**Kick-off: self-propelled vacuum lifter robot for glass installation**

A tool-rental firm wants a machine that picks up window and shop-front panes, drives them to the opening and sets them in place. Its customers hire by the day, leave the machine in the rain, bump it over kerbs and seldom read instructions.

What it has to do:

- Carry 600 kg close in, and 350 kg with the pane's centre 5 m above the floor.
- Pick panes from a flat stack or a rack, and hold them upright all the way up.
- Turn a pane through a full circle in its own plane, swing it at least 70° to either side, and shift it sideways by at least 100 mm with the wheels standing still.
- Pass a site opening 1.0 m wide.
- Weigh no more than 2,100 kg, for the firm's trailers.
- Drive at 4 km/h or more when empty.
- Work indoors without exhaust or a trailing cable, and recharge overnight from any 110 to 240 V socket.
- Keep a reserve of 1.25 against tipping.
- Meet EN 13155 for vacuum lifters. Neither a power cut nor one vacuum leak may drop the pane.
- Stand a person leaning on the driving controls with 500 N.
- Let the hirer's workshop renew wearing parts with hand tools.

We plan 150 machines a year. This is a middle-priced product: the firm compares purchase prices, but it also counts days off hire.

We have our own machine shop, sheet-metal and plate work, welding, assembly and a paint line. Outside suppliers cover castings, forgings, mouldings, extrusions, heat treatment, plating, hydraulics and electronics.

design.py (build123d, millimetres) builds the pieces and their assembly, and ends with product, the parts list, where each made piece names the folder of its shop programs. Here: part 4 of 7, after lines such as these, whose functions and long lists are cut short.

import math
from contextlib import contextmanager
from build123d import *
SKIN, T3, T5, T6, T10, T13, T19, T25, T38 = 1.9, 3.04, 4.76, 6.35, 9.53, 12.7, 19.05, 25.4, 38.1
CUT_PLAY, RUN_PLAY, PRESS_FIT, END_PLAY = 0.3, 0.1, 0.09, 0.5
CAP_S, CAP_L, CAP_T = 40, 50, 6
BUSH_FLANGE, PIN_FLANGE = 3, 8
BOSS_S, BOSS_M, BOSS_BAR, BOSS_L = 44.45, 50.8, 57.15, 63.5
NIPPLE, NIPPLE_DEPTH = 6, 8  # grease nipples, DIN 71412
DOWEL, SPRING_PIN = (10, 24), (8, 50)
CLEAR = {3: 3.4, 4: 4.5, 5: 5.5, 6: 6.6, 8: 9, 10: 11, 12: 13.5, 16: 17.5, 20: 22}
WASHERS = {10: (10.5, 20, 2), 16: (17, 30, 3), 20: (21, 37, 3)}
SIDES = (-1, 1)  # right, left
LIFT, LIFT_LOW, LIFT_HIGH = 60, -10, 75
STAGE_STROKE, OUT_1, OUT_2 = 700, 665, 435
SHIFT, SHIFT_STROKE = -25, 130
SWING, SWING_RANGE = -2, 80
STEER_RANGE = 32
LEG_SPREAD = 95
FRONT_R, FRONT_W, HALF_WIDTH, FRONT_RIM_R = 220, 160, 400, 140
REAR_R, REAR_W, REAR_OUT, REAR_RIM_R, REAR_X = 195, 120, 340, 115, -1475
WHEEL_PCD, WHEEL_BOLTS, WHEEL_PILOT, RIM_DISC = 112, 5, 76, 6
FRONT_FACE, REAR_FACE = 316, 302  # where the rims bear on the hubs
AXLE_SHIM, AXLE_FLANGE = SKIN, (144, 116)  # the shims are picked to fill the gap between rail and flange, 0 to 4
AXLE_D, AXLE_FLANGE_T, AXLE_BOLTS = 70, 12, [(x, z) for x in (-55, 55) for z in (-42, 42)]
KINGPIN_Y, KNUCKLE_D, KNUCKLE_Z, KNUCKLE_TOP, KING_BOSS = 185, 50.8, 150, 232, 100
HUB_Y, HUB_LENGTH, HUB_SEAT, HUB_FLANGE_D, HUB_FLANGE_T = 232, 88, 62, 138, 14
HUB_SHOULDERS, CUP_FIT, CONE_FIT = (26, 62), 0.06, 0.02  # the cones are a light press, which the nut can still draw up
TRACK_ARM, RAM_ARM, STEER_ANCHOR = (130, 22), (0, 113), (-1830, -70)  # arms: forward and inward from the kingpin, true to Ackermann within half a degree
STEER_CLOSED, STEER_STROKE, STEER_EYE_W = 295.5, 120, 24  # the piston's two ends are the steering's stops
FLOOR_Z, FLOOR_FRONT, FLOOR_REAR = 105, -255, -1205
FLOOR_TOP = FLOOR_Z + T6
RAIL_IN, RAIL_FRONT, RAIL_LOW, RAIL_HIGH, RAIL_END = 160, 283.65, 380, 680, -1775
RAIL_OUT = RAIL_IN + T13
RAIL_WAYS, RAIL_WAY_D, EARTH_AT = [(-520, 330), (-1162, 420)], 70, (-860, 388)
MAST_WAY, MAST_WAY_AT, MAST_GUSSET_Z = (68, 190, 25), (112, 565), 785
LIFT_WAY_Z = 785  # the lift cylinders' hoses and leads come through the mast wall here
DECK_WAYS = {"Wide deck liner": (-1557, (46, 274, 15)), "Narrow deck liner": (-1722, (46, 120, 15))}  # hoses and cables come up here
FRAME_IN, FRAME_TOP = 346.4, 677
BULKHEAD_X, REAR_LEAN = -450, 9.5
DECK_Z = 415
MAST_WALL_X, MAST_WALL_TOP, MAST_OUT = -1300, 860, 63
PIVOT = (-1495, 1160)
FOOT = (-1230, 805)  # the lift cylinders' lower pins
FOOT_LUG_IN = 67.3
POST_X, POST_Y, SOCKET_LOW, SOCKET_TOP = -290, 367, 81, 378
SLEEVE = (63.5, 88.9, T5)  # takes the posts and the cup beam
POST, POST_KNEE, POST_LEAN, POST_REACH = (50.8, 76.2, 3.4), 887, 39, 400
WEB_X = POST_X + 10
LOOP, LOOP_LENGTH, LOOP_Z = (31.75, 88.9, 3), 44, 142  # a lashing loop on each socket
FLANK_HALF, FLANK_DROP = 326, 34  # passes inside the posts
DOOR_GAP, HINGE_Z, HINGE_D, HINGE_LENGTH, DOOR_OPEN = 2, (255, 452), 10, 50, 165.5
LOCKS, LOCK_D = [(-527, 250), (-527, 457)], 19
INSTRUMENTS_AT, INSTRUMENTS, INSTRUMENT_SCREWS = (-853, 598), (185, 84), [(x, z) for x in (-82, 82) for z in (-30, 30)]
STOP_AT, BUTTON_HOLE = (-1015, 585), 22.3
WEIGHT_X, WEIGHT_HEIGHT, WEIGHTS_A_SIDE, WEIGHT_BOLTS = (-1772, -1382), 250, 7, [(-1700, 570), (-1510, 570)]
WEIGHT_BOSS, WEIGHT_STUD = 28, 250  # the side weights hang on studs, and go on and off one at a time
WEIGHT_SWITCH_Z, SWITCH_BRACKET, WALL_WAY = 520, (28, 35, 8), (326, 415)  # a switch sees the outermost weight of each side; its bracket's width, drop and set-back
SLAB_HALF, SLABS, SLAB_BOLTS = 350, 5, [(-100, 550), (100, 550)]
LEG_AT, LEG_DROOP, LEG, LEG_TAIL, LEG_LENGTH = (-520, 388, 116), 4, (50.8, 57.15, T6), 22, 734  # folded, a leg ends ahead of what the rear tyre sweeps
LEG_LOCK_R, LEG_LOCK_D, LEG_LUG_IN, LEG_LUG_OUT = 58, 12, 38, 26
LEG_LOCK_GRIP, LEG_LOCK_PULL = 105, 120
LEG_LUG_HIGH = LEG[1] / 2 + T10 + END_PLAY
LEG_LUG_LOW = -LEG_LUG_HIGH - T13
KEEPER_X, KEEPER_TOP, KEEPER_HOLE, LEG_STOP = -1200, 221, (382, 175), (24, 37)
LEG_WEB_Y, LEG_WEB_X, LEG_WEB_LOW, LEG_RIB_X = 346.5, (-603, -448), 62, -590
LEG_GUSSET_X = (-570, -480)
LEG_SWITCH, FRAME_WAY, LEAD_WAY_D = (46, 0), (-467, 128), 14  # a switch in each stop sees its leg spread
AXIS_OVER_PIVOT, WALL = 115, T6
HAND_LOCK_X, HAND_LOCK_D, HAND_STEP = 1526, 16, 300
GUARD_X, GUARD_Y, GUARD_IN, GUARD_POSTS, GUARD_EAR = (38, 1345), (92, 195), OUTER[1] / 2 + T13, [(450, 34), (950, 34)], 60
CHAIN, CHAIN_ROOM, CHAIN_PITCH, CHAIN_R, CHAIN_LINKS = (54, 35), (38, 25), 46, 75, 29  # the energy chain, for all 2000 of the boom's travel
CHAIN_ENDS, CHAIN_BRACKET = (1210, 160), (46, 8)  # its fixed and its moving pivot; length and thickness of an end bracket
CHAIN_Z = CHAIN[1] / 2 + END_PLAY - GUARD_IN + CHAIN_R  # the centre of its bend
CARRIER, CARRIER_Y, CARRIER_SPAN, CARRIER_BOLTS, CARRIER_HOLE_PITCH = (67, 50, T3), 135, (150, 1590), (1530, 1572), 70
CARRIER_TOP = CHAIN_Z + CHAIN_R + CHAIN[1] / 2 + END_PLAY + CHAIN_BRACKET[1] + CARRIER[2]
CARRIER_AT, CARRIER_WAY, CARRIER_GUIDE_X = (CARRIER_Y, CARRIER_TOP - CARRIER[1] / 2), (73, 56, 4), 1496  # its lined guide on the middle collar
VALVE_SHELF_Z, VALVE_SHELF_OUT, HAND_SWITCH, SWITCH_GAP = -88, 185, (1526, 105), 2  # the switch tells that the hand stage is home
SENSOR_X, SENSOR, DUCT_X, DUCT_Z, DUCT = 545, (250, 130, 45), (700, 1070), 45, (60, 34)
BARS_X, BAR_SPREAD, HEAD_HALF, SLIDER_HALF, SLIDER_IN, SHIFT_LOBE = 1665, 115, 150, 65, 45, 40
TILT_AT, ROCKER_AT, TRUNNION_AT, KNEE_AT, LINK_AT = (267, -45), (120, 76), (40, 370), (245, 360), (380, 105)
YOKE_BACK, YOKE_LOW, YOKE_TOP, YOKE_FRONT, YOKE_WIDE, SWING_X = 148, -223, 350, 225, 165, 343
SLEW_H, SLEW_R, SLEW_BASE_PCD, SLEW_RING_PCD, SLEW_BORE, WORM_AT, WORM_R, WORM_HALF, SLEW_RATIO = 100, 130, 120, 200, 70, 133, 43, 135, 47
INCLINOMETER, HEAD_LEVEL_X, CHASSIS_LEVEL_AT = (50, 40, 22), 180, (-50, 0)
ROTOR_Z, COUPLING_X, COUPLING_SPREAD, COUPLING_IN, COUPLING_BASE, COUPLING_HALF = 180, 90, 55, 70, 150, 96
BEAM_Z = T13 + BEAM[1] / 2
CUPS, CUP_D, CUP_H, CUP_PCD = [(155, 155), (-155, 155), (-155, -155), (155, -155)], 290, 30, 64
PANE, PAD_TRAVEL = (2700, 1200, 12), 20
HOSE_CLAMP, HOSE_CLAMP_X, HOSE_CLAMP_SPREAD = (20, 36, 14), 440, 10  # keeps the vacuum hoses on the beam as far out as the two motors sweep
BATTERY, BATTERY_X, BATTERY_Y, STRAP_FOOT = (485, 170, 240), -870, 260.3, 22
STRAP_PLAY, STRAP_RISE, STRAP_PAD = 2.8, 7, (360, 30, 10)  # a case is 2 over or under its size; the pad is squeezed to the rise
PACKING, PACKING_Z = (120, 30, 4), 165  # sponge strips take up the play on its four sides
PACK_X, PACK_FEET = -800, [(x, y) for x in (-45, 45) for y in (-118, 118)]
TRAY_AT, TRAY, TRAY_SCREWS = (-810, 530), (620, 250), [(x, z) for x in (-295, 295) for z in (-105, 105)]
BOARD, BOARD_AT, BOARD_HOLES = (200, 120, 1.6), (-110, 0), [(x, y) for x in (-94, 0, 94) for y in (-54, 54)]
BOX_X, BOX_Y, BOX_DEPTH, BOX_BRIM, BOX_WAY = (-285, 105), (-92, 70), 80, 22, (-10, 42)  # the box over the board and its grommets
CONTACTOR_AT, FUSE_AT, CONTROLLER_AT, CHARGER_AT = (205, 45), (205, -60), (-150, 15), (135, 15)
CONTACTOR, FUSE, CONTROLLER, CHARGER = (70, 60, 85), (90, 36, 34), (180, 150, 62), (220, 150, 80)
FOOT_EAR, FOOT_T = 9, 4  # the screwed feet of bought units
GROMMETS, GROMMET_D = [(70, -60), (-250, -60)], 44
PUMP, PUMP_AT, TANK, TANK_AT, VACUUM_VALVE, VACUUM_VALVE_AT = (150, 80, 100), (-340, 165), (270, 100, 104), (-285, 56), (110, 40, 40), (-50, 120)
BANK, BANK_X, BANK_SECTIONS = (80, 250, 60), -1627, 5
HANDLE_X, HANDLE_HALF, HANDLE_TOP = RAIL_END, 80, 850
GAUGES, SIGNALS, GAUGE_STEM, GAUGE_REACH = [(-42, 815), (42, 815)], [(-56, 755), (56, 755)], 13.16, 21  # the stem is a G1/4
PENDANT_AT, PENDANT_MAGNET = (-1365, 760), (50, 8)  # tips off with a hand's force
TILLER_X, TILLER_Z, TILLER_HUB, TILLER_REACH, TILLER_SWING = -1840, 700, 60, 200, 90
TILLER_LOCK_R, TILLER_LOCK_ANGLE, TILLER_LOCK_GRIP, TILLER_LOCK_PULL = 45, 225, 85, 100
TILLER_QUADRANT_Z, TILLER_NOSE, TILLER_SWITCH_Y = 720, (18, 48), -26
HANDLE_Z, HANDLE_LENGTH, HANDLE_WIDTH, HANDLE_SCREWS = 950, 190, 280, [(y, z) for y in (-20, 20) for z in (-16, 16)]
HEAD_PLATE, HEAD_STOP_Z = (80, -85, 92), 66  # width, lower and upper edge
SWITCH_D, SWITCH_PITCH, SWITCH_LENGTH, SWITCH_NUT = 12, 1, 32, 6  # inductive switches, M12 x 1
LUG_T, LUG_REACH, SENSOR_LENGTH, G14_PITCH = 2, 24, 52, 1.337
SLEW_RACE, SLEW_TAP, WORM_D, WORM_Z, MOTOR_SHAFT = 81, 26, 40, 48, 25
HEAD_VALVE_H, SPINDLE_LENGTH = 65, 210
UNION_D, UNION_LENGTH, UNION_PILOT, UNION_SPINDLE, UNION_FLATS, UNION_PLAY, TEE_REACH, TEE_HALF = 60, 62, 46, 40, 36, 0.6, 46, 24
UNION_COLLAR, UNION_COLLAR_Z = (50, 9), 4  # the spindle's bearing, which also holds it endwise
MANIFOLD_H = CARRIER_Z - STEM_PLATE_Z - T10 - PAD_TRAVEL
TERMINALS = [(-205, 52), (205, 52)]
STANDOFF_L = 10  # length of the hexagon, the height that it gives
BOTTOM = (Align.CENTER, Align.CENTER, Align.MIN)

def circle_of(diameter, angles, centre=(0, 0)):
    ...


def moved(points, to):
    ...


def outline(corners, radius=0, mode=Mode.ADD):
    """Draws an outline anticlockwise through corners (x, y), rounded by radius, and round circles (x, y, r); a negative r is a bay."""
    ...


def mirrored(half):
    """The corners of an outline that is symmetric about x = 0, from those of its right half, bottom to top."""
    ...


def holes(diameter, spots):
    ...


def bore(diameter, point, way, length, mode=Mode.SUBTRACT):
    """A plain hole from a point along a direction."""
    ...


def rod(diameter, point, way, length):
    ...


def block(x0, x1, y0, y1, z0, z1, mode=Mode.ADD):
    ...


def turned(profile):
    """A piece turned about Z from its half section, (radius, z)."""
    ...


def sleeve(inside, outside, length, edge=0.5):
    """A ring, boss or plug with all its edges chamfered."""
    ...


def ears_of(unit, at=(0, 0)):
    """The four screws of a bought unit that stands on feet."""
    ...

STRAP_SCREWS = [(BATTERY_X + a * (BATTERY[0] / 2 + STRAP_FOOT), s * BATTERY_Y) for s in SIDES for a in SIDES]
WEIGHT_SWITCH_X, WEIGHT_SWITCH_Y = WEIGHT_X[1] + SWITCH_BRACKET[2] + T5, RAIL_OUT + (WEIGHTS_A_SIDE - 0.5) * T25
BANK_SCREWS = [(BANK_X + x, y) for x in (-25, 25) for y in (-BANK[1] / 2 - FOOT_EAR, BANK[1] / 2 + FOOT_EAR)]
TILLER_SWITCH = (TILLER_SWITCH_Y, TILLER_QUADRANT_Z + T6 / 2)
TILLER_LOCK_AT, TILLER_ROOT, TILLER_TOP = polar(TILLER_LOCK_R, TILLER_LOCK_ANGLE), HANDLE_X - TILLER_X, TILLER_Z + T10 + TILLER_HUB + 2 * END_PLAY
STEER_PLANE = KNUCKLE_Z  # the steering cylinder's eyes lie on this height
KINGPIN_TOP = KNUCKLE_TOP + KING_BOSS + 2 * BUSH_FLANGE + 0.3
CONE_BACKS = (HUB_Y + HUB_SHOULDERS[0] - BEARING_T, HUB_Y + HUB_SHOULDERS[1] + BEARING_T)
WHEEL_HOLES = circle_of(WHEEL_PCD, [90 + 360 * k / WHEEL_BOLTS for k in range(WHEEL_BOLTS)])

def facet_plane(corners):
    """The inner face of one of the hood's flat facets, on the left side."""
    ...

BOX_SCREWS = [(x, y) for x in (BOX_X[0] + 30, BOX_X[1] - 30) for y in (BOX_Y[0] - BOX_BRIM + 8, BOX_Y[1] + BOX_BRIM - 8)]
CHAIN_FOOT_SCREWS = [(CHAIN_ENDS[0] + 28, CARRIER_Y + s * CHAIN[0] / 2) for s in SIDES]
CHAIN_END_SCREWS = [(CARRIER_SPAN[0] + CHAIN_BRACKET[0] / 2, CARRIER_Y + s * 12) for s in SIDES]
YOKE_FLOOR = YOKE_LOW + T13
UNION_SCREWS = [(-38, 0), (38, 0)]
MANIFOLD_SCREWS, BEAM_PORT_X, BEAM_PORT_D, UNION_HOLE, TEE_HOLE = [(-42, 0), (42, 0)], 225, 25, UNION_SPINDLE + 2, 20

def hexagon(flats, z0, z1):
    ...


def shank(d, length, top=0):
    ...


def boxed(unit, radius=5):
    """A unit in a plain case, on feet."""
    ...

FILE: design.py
def make_vacuum_valve():
    with BuildPart() as valve:
        add(boxed(VACUUM_VALVE))
        for x in (-40, -19):
            rod(20, (x, 0, VACUUM_VALVE[2]), (0, 0, 1), 30)  # the grip coil and the release coil
        block(-44, -15, -7, 7, VACUUM_VALVE[2] + 30, VACUUM_VALVE[2] + 40)  # their plug
        rod(34, (25, 0, VACUUM_VALVE[2]), (0, 0, 1), 55)  # filter bowl
    return valve.part


def make_union_body():
    """Its two inlets, which lie in its side and look up between the coupling's cheeks, are left off."""
    with BuildPart() as body:
        with BuildSketch():
            SlotOverall(2 * UNION_SCREWS[1][0] + 16, UNION_D)
            holes(CLEAR[6], UNION_SCREWS)
        extrude(amount=6)
        rod(UNION_D, (0, 0, 0), (0, 0, 1), UNION_LENGTH)
        rod(UNION_PILOT, (0, 0, 0), (0, 0, -1), 6)
        bore(UNION_SPINDLE + RUN_PLAY, (0, 0, -6), (0, 0, 1), UNION_LENGTH - 10)
        bore(UNION_COLLAR[0] + 1, (0, 0, UNION_COLLAR_Z - RUN_PLAY), (0, 0, 1), UNION_COLLAR[1] + 2 * RUN_PLAY)
    return body.part


UNION_PORT_Z = -T13 - SLEW_H - BEAM_Z


def make_union_spindle():
    """It reaches into the cup beam, and has an outlet in each of its flats."""
    end, shoulder = UNION_PORT_Z - 12, -SLEW_H - T13 + 2
    with BuildPart() as spindle:
        rod(UNION_SPINDLE, (0, 0, end), (0, 0, 1), UNION_LENGTH - 16 - RUN_PLAY - end)
        rod(UNION_COLLAR[0], (0, 0, UNION_COLLAR_Z), (0, 0, 1), UNION_COLLAR[1])
        for s in SIDES:
            block(-UNION_SPINDLE, UNION_SPINDLE, s * UNION_FLATS / 2, s * UNION_SPINDLE, end, shoulder, Mode.SUBTRACT)
            bore(GAUGE_STEM, (0, s * UNION_FLATS / 2, UNION_PORT_Z), (0, -s, 0), 14)
    return spindle.part


def make_branch_tee():
    with BuildPart() as tee:
        add(turned([*shank(GAUGE_STEM, 10), (8, 0), (8, TEE_REACH + 8), (0, TEE_REACH + 8)]))
        hexagon(17, TEE_REACH - 15, TEE_REACH - 9)
        rod(15, (-TEE_HALF, 0, TEE_REACH), (1, 0, 0), 2 * TEE_HALF)
    return tee.part


def make_cup_plate():
    with BuildPart() as plate:
        add(turned([(3, -24), (6, -24), (6, -8), (9, -8), (9, 0), (45, 0), (48, 9), (CUP_D / 2 - 12, 12), (CUP_D / 2 - 12, 19), (3, 19)]))
        for x, y in circle_of(CUP_PCD, (0, 120, 240)):
            bore(8, (x, y, 0), (0, 0, 1), 14)
    return plate.part


def make_cup_seal():
    r = CUP_D / 2
    return turned([(8, 19), (r - 12, 19), (r - 12, 12), (r - 7, 13), (r, CUP_H - 1), (r, CUP_H), (r - 10, CUP_H), (r - 18, CUP_H - 4), (r - 30, CUP_H - 4), (r - 30, CUP_H), (r - 70, CUP_H), (r - 70, CUP_H - 4), (8, CUP_H - 4)])


def make_manifold():
    with BuildPart() as manifold:
        block(-52, 52, -22, 22, 0, 12)
        block(-32, 32, -22, 22, 0, MANIFOLD_H)
        for x, y in MANIFOLD_SCREWS:
            bore(CLEAR[6], (x, y, 0), (0, 0, 1), 12)
    return manifold.part


def make_gauge():
    return turned([(0, -GAUGE_REACH), (GAUGE_STEM / 2, -GAUGE_REACH), (GAUGE_STEM / 2, 0), (9, 0), (9, 8), (29, 8), (31, 10), (31, 35.5), (29, 35.5), (29, 33), (0, 33)])


def make_gauge_fitting():
    with BuildPart() as fitting:
        hexagon(17, 0, 16)
        rod(14, (0, 0, 16), (0, 0, 1), 12)
        bore(GAUGE_STEM, (0, 0, 0), (0, 0, 1), 14)
    return fitting.part


def make_pane():
    with BuildPart() as pane:
        Box(*PANE, align=BOTTOM)
    return pane.part


# ================================================================ bought: electrics
def make_battery():
    length, width, height = BATTERY
    with BuildPart() as battery:
        with BuildSketch():
            RectangleRounded(length, width, 8)
        extrude(amount=height)
        chamfer(battery.edges().group_by(Axis.Z)[-1], 4)
        for x, y in TERMINALS:
            rod(18, (x, y, height), (0, 0, 1), 14)
    return battery.part


def sponge_strip(size):
    with BuildPart() as strip:
        Box(*size, align=BOTTOM)
    return strip.part

def make_strap_pad():
    return sponge_strip(STRAP_PAD)


def make_battery_packing():
    return sponge_strip(PACKING)


def make_contactor():
    return boxed(CONTACTOR)


def make_fuse():
    return boxed(FUSE)


def make_controller():
    return boxed(CONTROLLER, 10)


def make_charger():
    with BuildPart() as charger:
        add(boxed(CHARGER))
        with Locations((0, 0, CHARGER[2])), GridLocations(0, 14, 1, 9):
            Box(CHARGER[0], 8, 24, mode=Mode.SUBTRACT)  # cooling fins
    return charger.part


def make_boom_sensor():
    return boxed(SENSOR, 20)


def make_inclinometer():
    return boxed(INCLINOMETER)


def make_instruments():
    with BuildPart() as panel:
        with BuildSketch():
            RectangleRounded(*INSTRUMENTS, 5)
            holes(CLEAR[5], INSTRUMENT_SCREWS)
        extrude(amount=3)
        block(-71, 71, -32, 32, -38, 0)
        rod(52, (-42, 0, 3), (0, 0, 1), 7)  # battery meter
        rod(28, (12, 0, 3), (0, 0, 1), 12)  # key switch
        block(10.5, 13.5, -11, 11, 15, 36)
        rod(28, (52, 0, 3), (0, 0, 1), 14)  # start button
    return panel.part


def panel_unit(depth, front):
    """A unit for a 22.3 panel hole: its threaded barrel, and the half section of what stands in front."""
    return turned([(0, -depth), (10, -depth), (10, -20), (11, -20), (11, 0), *front])


def make_stop_button():
    return panel_unit(47, [(14.75, 0), (14.75, 11), (11, 11), (11, 20), (20, 22), (20, 33), (14, 39), (0, 39)])


def make_stop_guard():
    with BuildPart() as guard:
        with BuildSketch():
            RectangleRounded(64, 80, 6)
            holes(BUTTON_HOLE, [(0, 0)])
        extrude(amount=2)
        for s in SIDES:
            block(-26, 26, s * 37, s * 40, 2, 42)
    return guard.part


def make_lamp():
    return panel_unit(42, [(14.5, 0), (14.5, 5), (13, 10), (8, 12), (0, 12)])


def make_inlet():
    return panel_unit(40, [(15, 0), (15, 16), (12, 16), (12, 4), (0, 4)])


def make_isolator():
    with BuildPart() as switch:
        rod(62, (0, 0, 0), (0, 0, -1), 45)
        rod(22, (0, 0, 0), (0, 0, 1), 14)
        block(-10, 10, -3, 3, 14, 38)
    return switch.part


def make_drive_handle():
    """Throttle, steering rocker and belly switch, on an arm along Z."""
    with BuildPart() as handle:
        with BuildSketch():
            RectangleRounded(58, 48, 5)
            holes(6, HANDLE_SCREWS)
        extrude(amount=10)
        rod(30, (0, 0, 10), (0, 0, 1), 90)
        with BuildSketch(Plane.XY.offset(HANDLE_LENGTH / 2)):
            RectangleRounded(80, 70, 20)
        extrude(amount=HANDLE_LENGTH / 2)
        for z in (112, 172):
            rod(28, (-HANDLE_WIDTH / 2, 0, z), (1, 0, 0), HANDLE_WIDTH)
        for s in SIDES:
            rod(24, (s * (HANDLE_WIDTH / 2 - 13), 0, 112), (0, 0, 1), 60)
    return handle.part


def make_proximity_switch():
    """Its face lies on z = 0."""
    return sleeve(0, SWITCH_D, SWITCH_LENGTH)


def make_pendant_magnet():
    return sleeve(0, *PENDANT_MAGNET, 0)


def make_pendant():
    face = PENDANT_MAGNET[1] + 35
    with BuildPart() as pendant:
        with BuildSketch(Plane.XY.offset(PENDANT_MAGNET[1])):
            RectangleRounded(75, 130, 14)
        extrude(amount=35)
        for x, y in [(x, y) for x in (-17, 17) for y in (-44, -22, 0, 22)]:
            rod(15, (x, y, face), (0, 0, 1), 4)
        rod(26, (0, 47, face), (0, 0, 1), 16)  # stop button
    return pendant.part


# ================================================================ bought: fittings
def hinge_half(s):
    """Half a barrel with its weld lug; the pin is riveted in."""
    r, half = HINGE_D / 2, HINGE_LENGTH / 2
    rod(HINGE_D, (0, 0, 0), (0, 0, s), half)
    block(s * (DOOR_GAP / 2 + 0.5), s * 13, 0, r, s * 1, s * (half - 1))


def make_hinge_pin_half():
    with BuildPart() as half:
        hinge_half(-1)
        rod(6, (0, 0, 0), (0, 0, 1), 18)
    return half.part


def make_hinge_socket_half():
    with BuildPart() as half:
        hinge_half(1)
        bore(6.2, (0, 0, 0), (0, 0, 1), 18.1)
    return half.part


def make_lock_barrel():
    return turned([(6.55, -16), (LOCK_D / 2, -16), (LOCK_D / 2, 0), (11.5, 0), (10.5, 2.5), (6.55, 2.5)])


def make_lock_ring():
    with BuildPart() as ring:
        hexagon(22, 0, 3)
        bore(LOCK_D, (0, 0, 0), (0, 0, 1), 3)
    return ring.part


def make_lock_plug():
    with BuildPart() as plug:
        rod(13, (0, 0, 2.5), (0, 0, -1), 18.7)
        block(-4, 4, -4, 4, -18.2, -16)
        block(-4, 4, -0.8, 0.8, -6, 2.5, Mode.SUBTRACT)
    return plug.part


def make_lock_cam():
    grip = SKIN + T6
    with BuildPart() as cam:
        block(-8, 17, -8, 8, -18.2, -16.2)
        block(15, 17, -8, 8, -18.2, -grip)
        block(15, 35, -8, 8, -grip - 2, -grip)
        block(-4, 4, -4, 4, -19, -16, Mode.SUBTRACT)
    return cam.part


def make_shackle():
    """It hangs along -Y from its pin, which lies along Z."""
    jaw, wire, drop, bow = T13 / 2 + 1, 11, 46, 22
    with BuildPart() as shackle:
        with Locations(Plane((0, -drop, 0), z_dir=(1, 0, 0))):
            Torus(bow, wire / 2)
        block(-wire, wire, 14 - drop, 0, -jaw, jaw, Mode.SUBTRACT)
        for s in SIDES:
            rod(25, (0, 0, s * jaw), (0, 0, s), wire + 1)
            block(-4, 4, 17 - drop, 0, s * (jaw + 1), s * (jaw + wire - 1))
        bore(12, (0, 0, -2 * bow), (0, 0, 1), 4 * bow)
    return shackle.part


def make_shackle_pin():
    with BuildPart() as screw:
        add(turned([*shank(12, T13 + 26), (9, 0), (9, 4), (0, 4)]))
        block(-8, 8, -2.5, 2.5, 4, 18)
    return screw.part


def lock_pin(d, grip, height, bar):
    """Its balls are drawn in"""
    with BuildPart() as lock:
        add(turned([*shank(d - 0.05, grip + d), (0.75 * d, 0), (0.75 * d, 4), (0.5 * d, 6), (0.5 * d, height), (0, height)]))
        rod(1.1 * d, (-bar / 2, 0, height - 0.8 * d), (1, 0, 0), bar)
    return lock.part


def make_leg_lock():
    return lock_pin(LEG_LOCK_D, LEG_LOCK_GRIP, 45, 70)


def make_tiller_lock():
    return lock_pin(LEG_LOCK_D, TILLER_LOCK_GRIP, 29, 42)


def make_hand_lock():
    return lock_pin(HAND_LOCK_D, 125, 38, 56)


def grommet_ring(diameter, plate):
    hole = diameter / 2
    return turned([(hole - 2, -2), (hole, -2), (hole + 1.5, 0), (hole, 0), (hole, plate), (hole + 4, plate), (hole + 4, plate + 2), (hole - 2, plate + 2)])


def make_grommet():
    return grommet_ring(GROMMET_D, T6)


def make_frame_grommet():
    return grommet_ring(LEAD_WAY_D, T6)


def make_wall_grommet():
    return grommet_ring(LEAD_WAY_D, T5)


def make_rail_grommet():
    return grommet_ring(RAIL_WAY_D, T13)


def liner(width, height, radius, plate):
    """Edging strip round a window, drawn without its butt joint"""
    with BuildPart() as edging:
        for grown, z, length in ((1, -2, 2), (0, 0, plate), (3, plate, 2)):
            with BuildSketch(Plane.XY.offset(z)):
                RectangleRounded(width + 2 * grown, height + 2 * grown, radius + grown)
                RectangleRounded(width - 4, height - 4, radius - 2, mode=Mode.SUBTRACT)
            extrude(amount=length)
    return edging.part


def make_mast_liner():
    return liner(*MAST_WAY, T13)


def make_wide_deck_liner():
    return liner(*DECK_WAYS["Wide deck liner"][1], T6)


def make_narrow_deck_liner():
    return liner(*DECK_WAYS["Narrow deck liner"][1], T6)


def make_guide_liner():
    return liner(*CARRIER_WAY, T5)


CHAIN_MOVING_X = CHAIN_ENDS[1] + OUT_1 + OUT_2
CHAIN_BEND_X = (CHAIN_ENDS[0] + CHAIN_MOVING_X + math.pi * CHAIN_R - CHAIN_LINKS * CHAIN_PITCH) / 2


def chain_pivot(n):
    """The n-th from the fixed end: back along the trough, up round the bend, and forward again."""
    turned_by = (n * CHAIN_PITCH - CHAIN_ENDS[0] + CHAIN_BEND_X) / CHAIN_R
    angle = min(max(turned_by, 0), math.pi)
    return Vector(CHAIN_BEND_X + CHAIN_R * (abs(turned_by - angle) - math.sin(angle)), CHAIN_Z - CHAIN_R * math.cos(angle))


def make_energy_chain():
    """Its bend hangs down the boom, and rolls half as far as the three stages go together: from 136 to 1136 along the trough."""
    pivots, bar = [chain_pivot(n) for n in range(CHAIN_LINKS + 1)], (CHAIN[1] - CHAIN_ROOM[1]) / 2
    links = [Pos((a + b) / 2) * Rot(0, 0, math.degrees(math.atan2((b - a).Y, (b - a).X))) for a, b in zip(pivots, pivots[1:])]
    with BuildSketch() as band:
        with Locations(*links):
            Rectangle(CHAIN_PITCH - 8, CHAIN[1])
        with Locations(*pivots):
            Circle(CHAIN_ROOM[1] / 2 + 2)
    with BuildPart() as chain:
        for s in SIDES:
            extrude(Plane.XZ.offset(-CARRIER_Y - s * CHAIN_ROOM[0] / 2) * band.sketch, amount=(CHAIN[0] - CHAIN_ROOM[0]) / 2, dir=(0, s, 0))
        with BuildSketch(Plane.XZ.offset(-CARRIER_Y)):
            with Locations(*[link * Pos(0, s * (CHAIN[1] - bar) / 2) for link in links for s in SIDES]):
                Rectangle(14, bar)
        extrude(amount=CHAIN_ROOM[0] / 2, both=True)
        for x, y in CHAIN_FOOT_SCREWS:
            block(CHAIN_ENDS[0], CHAIN_ENDS[0] + CHAIN_BRACKET[0], y - CHAIN_BRACKET[1], y + CHAIN_BRACKET[1], -GUARD_IN, CHAIN[1] - GUARD_IN)
            bore(5, (x, y, -GUARD_IN), (0, 0, 1), 14)
    return chain.part


def make_chain_end():
    """The moving end's bracket, astride the last link; its two pivot studs are left off"""
    half, top, low = CARRIER[0] / 2 - CARRIER[2] - END_PLAY, CARRIER_TOP - CARRIER[2], CHAIN_Z + CHAIN_R - CHAIN[1] / 2
    with BuildPart() as end:
        with BuildSketch(Plane.YZ.offset(CARRIER_SPAN[0])):
            outline(moved(mirrored([(CHAIN[0] / 2 + END_PLAY, top - CHAIN_BRACKET[1]), (CHAIN[0] / 2 + END_PLAY, low), (half, low), (half, top - 3), (half - 3, top)]), (CARRIER_Y, 0)))
        extrude(amount=CHAIN_BRACKET[0])
        for x, y in CHAIN_END_SCREWS:
            bore(6, (x, y, top), (0, 0, -1), CHAIN_BRACKET[1])
    return end.part


def make_hose_clamp():
    length, height, thick = HOSE_CLAMP
    with BuildPart() as clamp:
        with BuildSketch():
            RectangleRounded(length, height, 3)
            holes(CLEAR[6], [(0, 0)])
        extrude(amount=thick)
        for s in SIDES:
            bore(VACUUM_D, (-length / 2, s * HOSE_CLAMP_SPREAD, thick / 2), (1, 0, 0), length)
    return clamp.part


def make_earth_lug():
    with BuildPart() as lug:
        with BuildSketch():
            outline([(0, 0, 6), (20, 0, 3)])
            holes(6.4, [(0, 0)])
        extrude(amount=LUG_T)
        rod(5, (LUG_REACH / 2, 0, 2.5), (1, 0, 0), LUG_REACH / 2)
    return lug.part


def make_grease_nipple():
    with BuildPart() as nipple:
        add(turned([*shank(NIPPLE, 5), (2.4, 0), (2.4, 6.5), (3.25, 8), (2, 10), (0, 10)]))
        hexagon(7, 0, 3)
    return nipple.part


def make_post_plug():
    """Its three ribs are drawn as they lie in the tube"""
    width, height, wall = POST
    with BuildPart() as plug:
        with BuildSketch():
            RectangleRounded(width, height, 2 * wall)
        extrude(amount=-5)
        with BuildSketch():
            RectangleRounded(width - 2 * wall - 4, height - 2 * wall - 4, 2)
        extrude(amount=15)
        with BuildSketch(*[Plane.XY.offset(z) for z in (4, 8, 12)]):
            RectangleRounded(width - 2 * wall + PRESS_FIT, height - 2 * wall + PRESS_FIT, wall + PRESS_FIT / 2)
        extrude(amount=1.2)
        with BuildSketch():
            RectangleRounded(width - 2 * wall - 9, height - 2 * wall - 9, 1)
        extrude(amount=15, mode=Mode.SUBTRACT)
    return plug.part


def make_clamp_foot():
    return turned([*shank(16, SPINDLE_LENGTH), (12, 0), (12, 10), (18, 14), (45, 26), (45, 32), (0, 32)])


def make_clamp_lever():
    with BuildPart() as lever:
        add(turned([(8, 0), (12, 0), (12, 8), (15, 8), (15, 38), (12, 42), (0, 42), (0, 24), (8, 24)]))
        rod(10, (8, 0, 30), (1, 0, 0), 70)
        rod(19, (72, 0, 30), (1, 0, 0), 36)  # grip
    return lever.part


# ================================================================ where the pieces go, and in what order
UP, DOWN, AHEAD, ASTERN = (0, 0, 1), (0, 0, -1), (1, 0, 0), (-1, 0, 0)
HERE = Location()
SIDE_NAMES = {-1: "right", 1: "left"}

MACHINE = Rot(0, 0, -90)
TILLER_FRAME = MACHINE * Pos(TILLER_X, 0, 0)
REAR_WALL = Pos(FLOOR_REAR, 0, FLOOR_TOP) * Rot(0, -REAR_LEAN, 0) * Location(Plane((0, 0, 0), (0, -1, 0), ASTERN))
OUTER_FRAME = MACHINE * Pos(PIVOT[0], 0, PIVOT[1]) * Rot(0, -LIFT, 0) * Pos(0, 0, AXIS_OVER_PIVOT)
MIDDLE_FRAME = OUTER_FRAME * Pos(OUT_1, 0, 0)
INNER_FRAME = MIDDLE_FRAME * Pos(OUT_2, 0, 0)
SLIDER_FRAME = INNER_FRAME * Pos(BARS_X, 0, 0)
NOSE_FRAME = SLIDER_FRAME * Pos(0, SHIFT, 0)
YOKE_FRAME = NOSE_FRAME * Pos(TILT_AT[0], 0, TILT_AT[1])
SWING_FRAME = YOKE_FRAME * Pos(SWING_X, 0, 0) * Rot(0, 0, SWING)
SWING_DRIVE = YOKE_FRAME * Pos(SWING_X, 0, YOKE_FLOOR)
TURN_DRIVE = SWING_FRAME * Location(Plane((COUPLING_BASE + T13, 0, ROTOR_Z), (0, -1, 0), AHEAD))
MOTOR_FRAME = Location(Plane((-WORM_AT, -WORM_HALF, WORM_Z), UP, (0, -1, 0)))  # on a slewing drive
ROTOR_FRAME = TURN_DRIVE * Pos(0, 0, SLEW_H)


def sideways(s):
    return 0, s, 0


def level(z, at=(0, 0)):
    return Pos(*at, z)


def under(z, at=(0, 0)):
    return Pos(*at, z) * Rot(180, 0, 0)


def flat(s, z, thickness):
    """A level plate from z up, drawn for the left side."""
    return level(z) if s > 0 else under(z + thickness)


def upright(y, thickness):
    """A plate drawn in X and Z, from y toward the left."""
    return Pos(0, y + thickness, 0) * Location(Plane.XZ)


def side(s, inner, thickness):
    return upright(inner if s > 0 else -inner - thickness, thickness)


def ahead(x, at=(0, 0)):
    return Location(Plane((x, *at), (0, 1, 0), AHEAD))


def astern(x, at=(0, 0)):
    return Location(Plane((x, *at), (0, -1, 0), ASTERN))


def clocked(half, at, angle):
    """A boss across the machine, with its grease nipple so many degrees forward of upright."""
    return outward(1, -half, at) * Rot(0, 0, angle)


def across(s, x, thickness):
    """A cross plate from x forward, drawn for the left side."""
    return ahead(x) if s > 0 else astern(x + thickness)


def outward(s, y, at):
    """Facing to one side, y from the middle, at (x, z)."""
    return Location(Plane((at[0], s * y, at[1]), (-s, 0, 0), sideways(s)))


def seen(s, points):
    """Points (x, z) as they lie on a face that looks to one side."""
    return [(-s * x, z) for x, z in points]


def aimed(start, end, y=0):
    """A cylinder's place from one pin (x, z) toward the other, ports on top, and the distance between them."""
    run = Vector(end[0] - start[0], 0, end[1] - start[1])
    up = Vector(-run.Z, 0, run.X) * (1 if run.X > 0 else -1)
    return Location(Plane((start[0], y, start[1]), up, run)), run.length


class Plan:
    """Collects the copies of each piece with their bodies and joins, the joints, and the order of assembly."""

    def __init__(self):
        self.places, self.bodies, self.joins, self.joints, self.loops, self.springs, self.steps = {}, {}, [], [], [], [], [[]]
        self.on("chassis", MACHINE)

    def on(self, body, frame=None):
        self.body, self.frame = body, frame or self.frame

    def point(self, point, spot=HERE):
        return [round(v, 4) for v in (self.frame * spot * Pos(*point)).position]

    def way(self, way, spot=HERE):
        return [round(v, 7) for v in (self.frame * spot * Pos(*way)).position - (self.frame * spot).position]

    def lay(self, name, spot=HERE, body=None):
        self.places.setdefault(name, []).append(self.frame * spot)
        copy = f"{name}-{len(self.places[name])}"
        self.bodies.setdefault(body or self.body, []).append(copy)
        return copy

    def put(self, copies, way, travel=300, spot=HERE):
        """way: where they come from, or a list of moves from their place outward."""
        move = {"path": [self.way(leg, spot) for leg in way]} if isinstance(way, list) else {"from": self.way(way, spot), "travel": travel}
        self.steps[-1].append({"put": copies, **move})

    def fit(self, name, spot=HERE, way=None, travel=300, body=None, **joins):
        """One copy, which comes along its own axis unless a way is given."""
        copy = self.lay(name, spot, body)
        self.put([copy], way or UP, travel, HERE if way else spot)
        self.joins += [[copy, other, kind] for kind, others in joins.items() for other in others]
        return copy

    def weld(self, name, spot, way, *others, travel=300):
        return self.fit(name, spot, way, travel, weld=others)

    def screws(self, name, spot, points=((0, 0),), travel=60):
        """Fasteners at points of a face."""
        copies = [self.lay(name, spot * Pos(*at)) for at in points]
        self.put(copies, UP, travel, spot)
        return copies

    def unit(self, name, size, spot, screw="Button screw M6x10", way=None):
        copy = self.fit(name, spot, way)
        self.screws(screw, spot * level(FOOT_T), ears_of(size))
        return copy

    def capped(self, name, spot, length, cap_name, travel=None, cap_way=None):
        """A pin along a place's Z, with a cap and a screw on each end."""
        copy = self.lay(name, spot)
        self.put([copy], DOWN, travel or length + 20, spot)
        for end in (under(0), level(length)):
            self.fit(cap_name, spot * end, cap_way, 60 if cap_way else 25)
            self.screws("Hex screw M10x20", spot * end * level(CAP_T), travel=40)
        return copy

    def pinned(self, name, at, half, cap_name, y=0, keyed=False, cap_way=None):
        return self.capped(name, outward(1, y - half, at), 2 * half + T6 * keyed, cap_name, cap_way=cap_way)

    def keeper(self, name, at, half, plate):
        self.weld(name, outward(1, half, at), sideways(1), plate, travel=60)

    def bushed(self, name, seat, at, half):
        return [self.fit(name, outward(s, half, at), travel=60, press=[seat]) for s in SIDES]

    def grease(self, spot, outside, length):
        """The nipple in a boss at this place."""
        self.screws("Grease nipple", spot * Location(Plane((0, outside / 2, length / 2), z_dir=(0, 1, 0))), travel=15)

    def grease_ram(self, ram, body, *points):
        for point in points:
            self.fit("Grease nipple", ram * Location(Plane(point, z_dir=ASTERN)), travel=15, body=body)

    def dowels(self, face, diameter, angles, drive):
        """Driven through a plate's hole and slot into the part of a slewing drive that lies behind this face of it."""
        for at in circle_of(diameter, angles):
            self.fit("Dowel pin", face * level(-DOWEL[1] / 2, at), travel=40, press=[drive])

    def joint(self, name, kind, on, point, axis, spot=HERE, moves=None, **more):
        self.joints.append({"name": name, "type": kind, "on": on, "moves": moves or name, "at": self.point(point, spot), "axis": self.way(axis, spot), **more})

    def loop(self, between, point, axis):
        self.loops.append({"between": between, "at": self.point(point), "axis": self.way(axis)})

    @contextmanager
    def group(self, name, way, travel=300):
        """What is built aside and then put in as one."""
        frame = self.frame
        self.steps.append([])
        yield
        steps, last, self.frame = self.steps.pop(), self.frame, frame
        self.steps[-1].append({"group": name, "steps": steps})
        self.put([f"@{name}"], way, travel)
        self.frame = last


def spatial(at, y=0):
    return at[0], y, at[1]


RAISES = (0, -1, 0)


def weld_chassis(plan):
    """MIG fillet welds throughout; here, on the boom and on the head, plates that share a pin are welded with a mandrel of its size through them."""
    floor = plan.fit("Floor", level(FLOOR_Z))
    rails = [plan.weld("Rail", side(s, RAIL_IN, T13), UP, floor) for s in SIDES]
    for s, rail in zip(SIDES, rails):
        for at in WEIGHT_BOLTS:
            plan.weld("Weight boss", outward(s, RAIL_IN - WEIGHT_BOSS, at), sideways(-s), rail, travel=100)
    bulkhead = plan.weld("Bulkhead", ahead(BULKHEAD_X), UP, floor, *rails, travel=700)
    wall = plan.weld("Rear wall", REAR_WALL, ASTERN, *rails, travel=700)
    deck = plan.weld("Deck", level(DECK_Z), ASTERN, *rails, travel=700)
    mast = plan.weld("Mast wall", ahead(MAST_WALL_X - T13), UP, deck, *rails, travel=500)
    cheeks = [plan.weld("Mast cheek", side(s, MAST_OUT - T19, T19), UP, deck, mast, travel=500) for s in SIDES]
    mast_boss = plan.weld("Mast boss", clocked(MAST_OUT, PIVOT, -90), sideways(-1), *cheeks)
    for s, cheek, rail in zip(SIDES, cheeks, rails):
        plan.weld("Mast gusset", flat(s, MAST_GUSSET_Z, T10), UP, cheek, mast, rail)
        lug = plan.weld("Foot lug", side(s, FOOT_LUG_IN, T13), UP, mast)
        plan.weld("Medium keeper", outward(-s, -FOOT_LUG_IN, FOOT), sideways(-s), lug, travel=60)
    tail = plan.weld("Tail plate", ahead(RAIL_END), ASTERN, deck, *rails)
    upper = plan.weld("Upper deck", level(RAIL_HIGH), ASTERN, tail, *rails, travel=600)
    handle = plan.weld("Handle plate", ahead(HANDLE_X), UP, upper, travel=600)
    for z in (TILLER_Z, TILLER_TOP):
        plan.weld("Tiller lug", level(z, (TILLER_X, 0)), ASTERN, handle)
    axle = plan.weld("Axle plate", ahead(REAR_X - T25 / 2), DOWN, deck)
    king_spots = [level(KNUCKLE_TOP + BUSH_FLANGE, (REAR_X, s * KINGPIN_Y)) * Rot(0, 0, -90) for s in SIDES]
    king_bosses = [plan.weld("Kingpin boss", spot, sideways(s), axle) for s, spot in zip(SIDES, king_spots)]
    post = plan.weld("Anchor post", upright(STEER_ANCHOR[1] - T19 / 2, T19), ASTERN, deck, axle, travel=600)
    plan.weld("Anchor tab", level(STEER_PLANE - T19, STEER_ANCHOR), ASTERN, post)
    member = plan.weld("Front member", HERE, AHEAD, *rails)
    for s, rail in zip(SIDES, rails):
        rib = plan.weld("Leg rib", across(s, LEG_RIB_X, T6), sideways(s), floor, rail)
        frame = plan.weld("Side frame", side(s, FRAME_IN, T6), sideways(s), floor, bulkhead, wall, rib)
        web = plan.weld("Socket web", across(s, WEB_X, T6), UP, floor, rail, travel=700)
        socket = plan.weld("Post socket", level(SOCKET_LOW, (POST_X, s * POST_Y)), sideways(s), floor, web)
        plan.weld("Hood cheek", side(s, FLANK_HALF - T6, T6), UP, floor, bulkhead, socket, travel=700)
        plan.weld("Lashing loop", Pos(POST_X, s * (POST_Y + (SLEEVE[1] + LOOP[0]) / 2), LOOP_Z), sideways(s), socket)
        plan.weld("Socket foot", level(SOCKET_LOW - T6, (POST_X, s * POST_Y)), sideways(s), socket)
        leg_web = plan.weld("Leg web", side(s, LEG_WEB_Y - T10, T10), sideways(s), floor)
        for x in LEG_GUSSET_X:
            plan.weld("Leg gusset", across(s, x, T10), DOWN, floor, leg_web)
        low = plan.weld("Leg lug", leg_hinge(s) * flat(s, LEG_LUG_LOW, T13), sideways(s), leg_web)
        stop = plan.weld("Leg stop", leg_frame(s) * side(-s, LEG[0] / 2, T6), UP, low)
        plan.weld("Leg lug", leg_hinge(s) * flat(s, LEG_LUG_HIGH, T13), (0, s, 1), frame, stop)
        plan.weld("Leg keeper", across(s, KEEPER_X, T10), sideways(s), frame)
        plan.weld("Switch bracket", Pos(0, s * WEIGHT_SWITCH_Y, 0), ASTERN, wall)
    plan.weld("Vacuum shelf", level(RAIL_LOW), UP, *rails, travel=500)
    plan.bushed("Large bush", mast_boss, PIVOT, MAST_OUT)
    plan.grease(clocked(MAST_OUT, PIVOT, -90), BOSS_L, 2 * MAST_OUT)
    for s, seat, spot in zip(SIDES, king_bosses, king_spots):
        at = (REAR_X, s * KINGPIN_Y)
        plan.fit("Large bush", under(KNUCKLE_TOP + BUSH_FLANGE, at), travel=60, press=[seat])
        plan.fit("Large bush", level(KNUCKLE_TOP + BUSH_FLANGE + KING_BOSS, at), [(0, 0, 45), (0, s * 300, 0)], press=[seat])
        plan.grease(spot, BOSS_L, KING_BOSS)
        for way in RAIL_WAYS:
            plan.fit("Rail grommet", outward(-s, -RAIL_OUT, way), travel=40, snap=[rails[s > 0]])
        plan.fit("Mast liner", ahead(MAST_WALL_X - T13, (s * MAST_WAY_AT[0], MAST_WAY_AT[1])), travel=40, snap=[mast])
        plan.fit("Frame grommet", outward(s, FRAME_IN, FRAME_WAY), travel=20, snap=[f"Side frame-{(s + 3) // 2}"])
        plan.fit("Wall grommet", REAR_WALL * Pos(-s * WALL_WAY[0], WALL_WAY[1]), travel=20, snap=[wall])
        plan.fit("Proximity switch", leg_switch(s), travel=50)
        plan.fit("Thin nut", leg_frame(s) * outward(-s, LEG[0] / 2 + T6, LEG_SWITCH), travel=40)
        at = (s * WEIGHT_SWITCH_Y, WEIGHT_SWITCH_Z)
        plan.fit("Proximity switch", weight_switch(s), ASTERN, 50)
        plan.fit("Thin nut", ahead(WEIGHT_SWITCH_X, at), travel=30)
        plan.fit("Thin nut", astern(WEIGHT_SWITCH_X - T5, at), travel=30)
    plan.fit("Rail grommet", ahead(MAST_WALL_X - T13, (0, LIFT_WAY_Z)), travel=40, snap=[mast])
    for name, (x, _) in DECK_WAYS.items():
        plan.fit(name, level(RAIL_HIGH, (x, 0)), travel=40, snap=[upper])


def leg_hinge(s):
    return Pos(LEG_AT[0], s * LEG_AT[1], LEG_AT[2]) * Rot(-s * LEG_DROOP, 0, 0)


def leg_frame(s):
    return leg_hinge(s) * Rot(0, 0, s * (180 - LEG_SPREAD))


def leg_switch(s):
    return leg_frame(s) * outward(-s, LEG[0] / 2 + 1, LEG_SWITCH)


def weight_switch(s):
    return ahead(WEIGHT_X[1] + SWITCH_GAP, (s * WEIGHT_SWITCH_Y, WEIGHT_SWITCH_Z))


def fit_wheel(plan, which, face, screw):
    plan.put([plan.lay(f"{which} rim", face), plan.lay(f"{which} tyre", face)], UP, 250, face)
    plan.screws(screw, face * level(RIM_DISC), WHEEL_HOLES, travel=120)


STEER_EYE, STEER_Z = (REAR_X + RAM_ARM[0], RAM_ARM[1] - KINGPIN_Y), STEER_PLANE + STEER_EYE_W / 2 + END_PLAY


def steering_ram():
    run = Vector(*STEER_EYE) - Vector(*STEER_ANCHOR)
    return Location(Plane((*STEER_ANCHOR, STEER_Z), Vector(UP).cross(run), run)), run.length


def fit_running_gear(plan):
    axle = (0, FRONT_R)
    shafts = [plan.lay("Half shaft", outward(s, FRONT_FACE, axle), f"{SIDE_NAMES[s]} wheel") for s in SIDES]
    plan.put([plan.lay("Transaxle", Pos(0, 0, FRONT_R)), *shafts], DOWN, 300)
    for s in SIDES:
        name = SIDE_NAMES[s]
        plan.on("chassis")
        plan.fit("Axle shim", outward(s, RAIL_OUT, axle), DOWN, 200)
        plan.screws("Hex screw M12x30", outward(s, RAIL_OUT + AXLE_SHIM + AXLE_FLANGE_T, axle), AXLE_BOLTS)
        plan.on(f"{name} wheel")
        fit_wheel(plan, "Front", outward(s, FRONT_FACE, axle), "Hex screw M12x20")
        plan.joint(f"{name} wheel", "hinge", "chassis", spatial(axle, s * FRONT_FACE), (0, 1, 0))

        king, axle_end = (REAR_X, s * KINGPIN_Y), (REAR_X, REAR_R)
        plan.on(f"{name} knuckle")
        with plan.group(f"{name} knuckle", DOWN, 250):
            knuckle = plan.fit("Knuckle", level(KNUCKLE_Z, king))
            stub = plan.weld("Stub axle", outward(s, KINGPIN_Y, axle_end), sideways(s), knuckle)
            plan.weld("Steering arm", level(0, king) * flat(-s, KNUCKLE_Z - T19, T19), DOWN, knuckle)
        plan.fit("Large cap", level(KINGPIN_TOP, king), sideways(s))
        plan.screws("Hex screw M10x20", level(KINGPIN_TOP + CAP_T, king), travel=400)
        plan.joint(f"{name} steering", "hinge", "chassis", (*king, KNUCKLE_TOP), UP, moves=f"{name} knuckle", **({"range": [-STEER_RANGE, STEER_RANGE]} if s < 0 else {}))

        wheel, hub_at = f"{name} rear wheel", outward(s, HUB_Y, axle_end)
        plan.on(wheel)
        with plan.group(f"{name} hub", sideways(s)):
            hub = plan.fit("Hub", hub_at)
            for seat in (hub_at * under(HUB_SHOULDERS[0]), hub_at * level(HUB_SHOULDERS[1])):
                cup, cone = plan.lay("Bearing cup", seat), plan.lay("Bearing cone", seat, f"{name} knuckle")
                plan.put([cup, cone], UP, 80, seat)
                plan.joins += [[cup, hub, "press"], [cone, stub, "press"]]
            plan.fit("Hub seal", hub_at, sideways(-s), 40, press=[hub])
        plan.fit("Washer M20", outward(s, CONE_BACKS[1], axle_end), body=f"{name} knuckle")
        plan.fit("Lock nut M20", outward(s, CONE_BACKS[1] + WASHERS[20][2], axle_end), body=f"{name} knuckle")
        plan.fit("Hub cap", hub_at * level(HUB_LENGTH), press=[hub])
        plan.joint(wheel, "hinge", f"{name} knuckle", spatial(axle_end, s * REAR_FACE), (0, 1, 0))

    tips = [(REAR_X + TRACK_ARM[0], s * (KINGPIN_Y - TRACK_ARM[1])) for s in SIDES]
    low = KNUCKLE_Z - T19
    plan.on("track rod")
    plan.fit("Track rod", level(low - T19 - END_PLAY, (tips[0][0], 0)), DOWN, 60)
    plan.joint("track rod", "hinge", "right knuckle", (*tips[0], low), UP)
    plan.loop(["track rod", "left knuckle"], (*tips[1], low), UP)
    for s, tip in zip(SIDES, tips):
        plan.fit("Shoulder screw 16x20", under(low - 20, tip), travel=60, body=f"{SIDE_NAMES[s]} knuckle")

    (ram, length), eye, z = steering_ram(), STEER_EYE, STEER_Z
    plan.put([plan.lay("Steering barrel", ram, "steering barrel"), plan.lay("Steering rod", ram * level(length - STEER_CLOSED), "steering rod")], [(0, 0, 15), (0, 120, 0), (-600, 0, 0)])
    for at, body in ((STEER_ANCHOR, "chassis"), (eye, "right knuckle")):
        plan.fit("Shoulder screw 16x25", level(STEER_PLANE + 25, at), [(0, 0, 50), (0, 100, 0), (-600, 0, 0)], body=body)
    plan.joint("steering barrel", "hinge", "chassis", (*STEER_ANCHOR, z), UP)
    plan.joint("steering rod", "slide", "steering barrel", (0, 0, STEER_CLOSED), UP, ram, range=[STEER_CLOSED - length, STEER_CLOSED + STEER_STROKE - length])
    plan.loop(["steering rod", "right knuckle"], (*eye, z), UP)
    for s in SIDES:
        plan.on(f"{SIDE_NAMES[s]} rear wheel")
        fit_wheel(plan, "Rear", outward(s, REAR_FACE, (REAR_X, REAR_R)), "Hex screw M12x20")


def fit_ballast(plan):
    plan.on("chassis")
    for s in SIDES:
        face, spots = outward(s, RAIL_OUT + WEIGHTS_A_SIDE * T25, (0, 0)), seen(s, WEIGHT_BOLTS)
        plan.screws("Weight stud", outward(s, RAIL_IN - WEIGHT_BOSS + WEIGHT_STUD, (0, 0)), spots)
        for k in range(WEIGHTS_A_SIDE):
            plan.fit("Side weight", side(s, RAIL_OUT + k * T25, T25), sideways(s))
        plan.screws("Washer M20", face, spots)
        plan.screws("Nut M20", face * level(WASHERS[20][2]), spots)
    for k in range(SLABS):
        plan.fit("Rear slab", astern(RAIL_END - k * T38))
    face = astern(RAIL_END - SLABS * T38)
    plan.screws("Washer M20", face, SLAB_BOLTS)
    plan.screws("Hex screw M20x220", face * level(WASHERS[20][2]), SLAB_BOLTS, travel=260)


def tray_frame(s):
    return outward(s, RAIL_OUT, TRAY_AT)


def panel_fitting(plan, name, face, thickness):
    plan.fit(name, face, travel=80)
    plan.fit("Panel nut", face * under(-thickness), travel=50)

def fit_power(plan):
    plan.on("chassis")
    pack = level(FLOOR_TOP, (PACK_X, 0))
    plan.fit("Power pack", pack, travel=700)
    plan.screws("Hex screw M8x25", pack * level(6), PACK_FEET, travel=700)
    plan.screws("Lock nut M8", pack * under(-T6), PACK_FEET)
    for s in SIDES:
        for unit, size, (x, y) in (("Vacuum pump", PUMP, PUMP_AT), ("Vacuum tank", TANK, TANK_AT), ("Vacuum valve", VACUUM_VALVE, VACUUM_VALVE_AT)):
            plan.unit(unit, size, level(RAIL_LOW + T6, (x, s * y)))
    plan.unit("Inclinometer", INCLINOMETER, level(RAIL_LOW + T6, CHASSIS_LEVEL_AT))

    with plan.group("controls", UP, 500):
        face = tray_frame(-1) * level(T6)
        tray = plan.fit("Control tray", tray_frame(-1))
        ends = [face * ahead(x) for x in (BOX_X[0], BOX_X[1] - T6)]
        for spot, end in zip(ends, [plan.weld("Box end", spot, sideways(-1), tray) for spot in ends]):
            plan.fit("Grommet", spot * Pos(*BOX_WAY), travel=30, snap=[end])
        for at in GROMMETS:
            plan.fit("Grommet", tray_frame(-1) * Pos(*at), travel=30, snap=[tray])
        plan.screws("Standoff", face * Pos(*BOARD_AT), BOARD_HOLES)
        plan.fit("Logic board", face * level(STANDOFF_L, BOARD_AT))
        plan.screws("Cap screw M3x6", face * level(STANDOFF_L + BOARD[2], BOARD_AT), BOARD_HOLES)
        plan.fit("Box lid", face)
        plan.screws("Button screw M6x8", face * level(SKIN), BOX_SCREWS, travel=100)
        plan.unit("Contactor", CONTACTOR, face * Pos(*CONTACTOR_AT))
        plan.unit("Main fuse", FUSE, face * Pos(*FUSE_AT))
    with plan.group("power tray", UP, 500):
        face = tray_frame(1) * level(T6)
        plan.fit("Power tray", tray_frame(1))
        plan.unit("Traction controller", CONTROLLER, face * Pos(*CONTROLLER_AT))
        plan.unit("Charger", CHARGER, face * Pos(*CHARGER_AT))
    earth = outward(1, RAIL_OUT, EARTH_AT)
    plan.fit("Earth lug", earth)
    plan.screws("Hex screw M6x10", earth * level(LUG_T), travel=300)
    for s in SIDES:
        plan.screws("Button screw M6x16", tray_frame(s) * level(T6), TRAY_SCREWS, travel=300)
        at = level(FLOOR_TOP, (BATTERY_X, s * BATTERY_Y)) * Rot(0, 0, 90 * (s + 1))
        plan.fit("Battery packing", outward(s, RAIL_OUT, (BATTERY_X, PACKING_Z)), glue=[f"Rail-{(s + 3) // 2}"])
        plan.fit("Battery", at, sideways(s), 400)
        with plan.group(f"{SIDE_NAMES[s]} strap", [(0, 0, 5), (0, s * 24, 0), (0, 0, BATTERY[2]), (0, s * 250, 0)]):
            strap = plan.fit("Battery strap", at)
            plan.fit("Strap pad", at * under(BATTERY[2] + STRAP_RISE), glue=[strap])
            for end in SIDES:
                leg = Plane((end * (BATTERY[0] / 2 + STRAP_PLAY), 0, BATTERY[2] / 2), UP, (-end, 0, 0))
                plan.fit("Battery packing", at * Location(leg), travel=100, glue=[strap])
        for x, y in STRAP_SCREWS[:2]:
            plan.fit("Hex screw M6x10", level(FLOOR_TOP + T3, (x, s * BATTERY_Y)), [(0, 0, 135), (0, s * 250, 0)])

    for at in GAUGES:
        plan.fit("Vacuum gauge", astern(HANDLE_X, at))
        plan.fit("Gauge fitting", ahead(HANDLE_X + T10, at), travel=40)
    for name, at in zip(("Warning lamp", "Sounder"), SIGNALS):
        panel_fitting(plan, name, astern(HANDLE_X, at), T10)
    plan.fit("Proximity switch", ahead(HANDLE_X + 1, TILLER_SWITCH), travel=50)
    plan.fit("Thin nut", ahead(HANDLE_X + T10, TILLER_SWITCH), travel=40)
    plan.fit("Valve bank", level(RAIL_HIGH + T6, (BANK_X, 0)), travel=600)
    plan.screws("Hex screw M8x25", level(RAIL_HIGH + T6 + 6), BANK_SCREWS, travel=300)
    for at in BANK_SCREWS:
        plan.fit("Lock nut M8", under(RAIL_HIGH, at), [(0, 0, -20), (145, 0, 0), (0, 0, 600)])
    magnet = plan.fit("Pendant magnet", outward(1, RAIL_OUT, PENDANT_AT), magnet=["Rail-2"])
    plan.fit("Pendant", outward(1, RAIL_OUT, PENDANT_AT), glue=[magnet])


def fit_tiller(plan):
    plan.on("tiller", TILLER_FRAME)
    head = outward(1, TILLER_REACH + T6, (0, HANDLE_Z))
    with plan.group("tiller", ASTERN):
        hub = plan.fit("Tiller hub", level(TILLER_Z + T10 + END_PLAY))
        quadrant = plan.weld("Tiller quadrant", level(TILLER_QUADRANT_Z), DOWN, hub)
        arm = plan.weld("Tiller arm", ahead(-T13 / 2), sideways(1), hub, quadrant)
        plan.weld("Tiller head", head * level(-T6), sideways(1), arm)
        panel_fitting(plan, "Stop button", head * Pos(0, HEAD_STOP_Z), T6)
        plan.fit("Drive handle", head)
        plan.screws("Button screw M6x12", head * under(-T6), HANDLE_SCREWS)
    plan.on("chassis")
    top = TILLER_TOP + T10
    plan.capped("Tiller pin", under(top), top - TILLER_Z, "Small cap")
    lock = plan.fit("Tiller lock", level(top, TILLER_LOCK_AT) * Rot(0, 0, -45), travel=120, body="tiller lock")
    plan.joint("tiller lock", "slide", "chassis", (*TILLER_LOCK_AT, top), UP, range=[0, TILLER_LOCK_PULL], comes_out=True)
    plan.joint("tiller", "hinge", "chassis", (0, 0, TILLER_QUADRANT_Z), UP, range=[0, TILLER_SWING], after={"tiller lock": TILLER_LOCK_PULL}, holds_by=[lock, quadrant])
    plan.on("chassis", MACHINE)


def on_the_hood(s, corners):
    """The place of a flat facet; on the right it is turned over."""
    left = facet_plane(corners)
    over = lambda v: Vector(v.X, -v.Y, v.Z)
    return Location(left if s > 0 else Plane(over(left.origin + left.z_dir * SKIN), over(left.x_dir), -over(left.z_dir)))
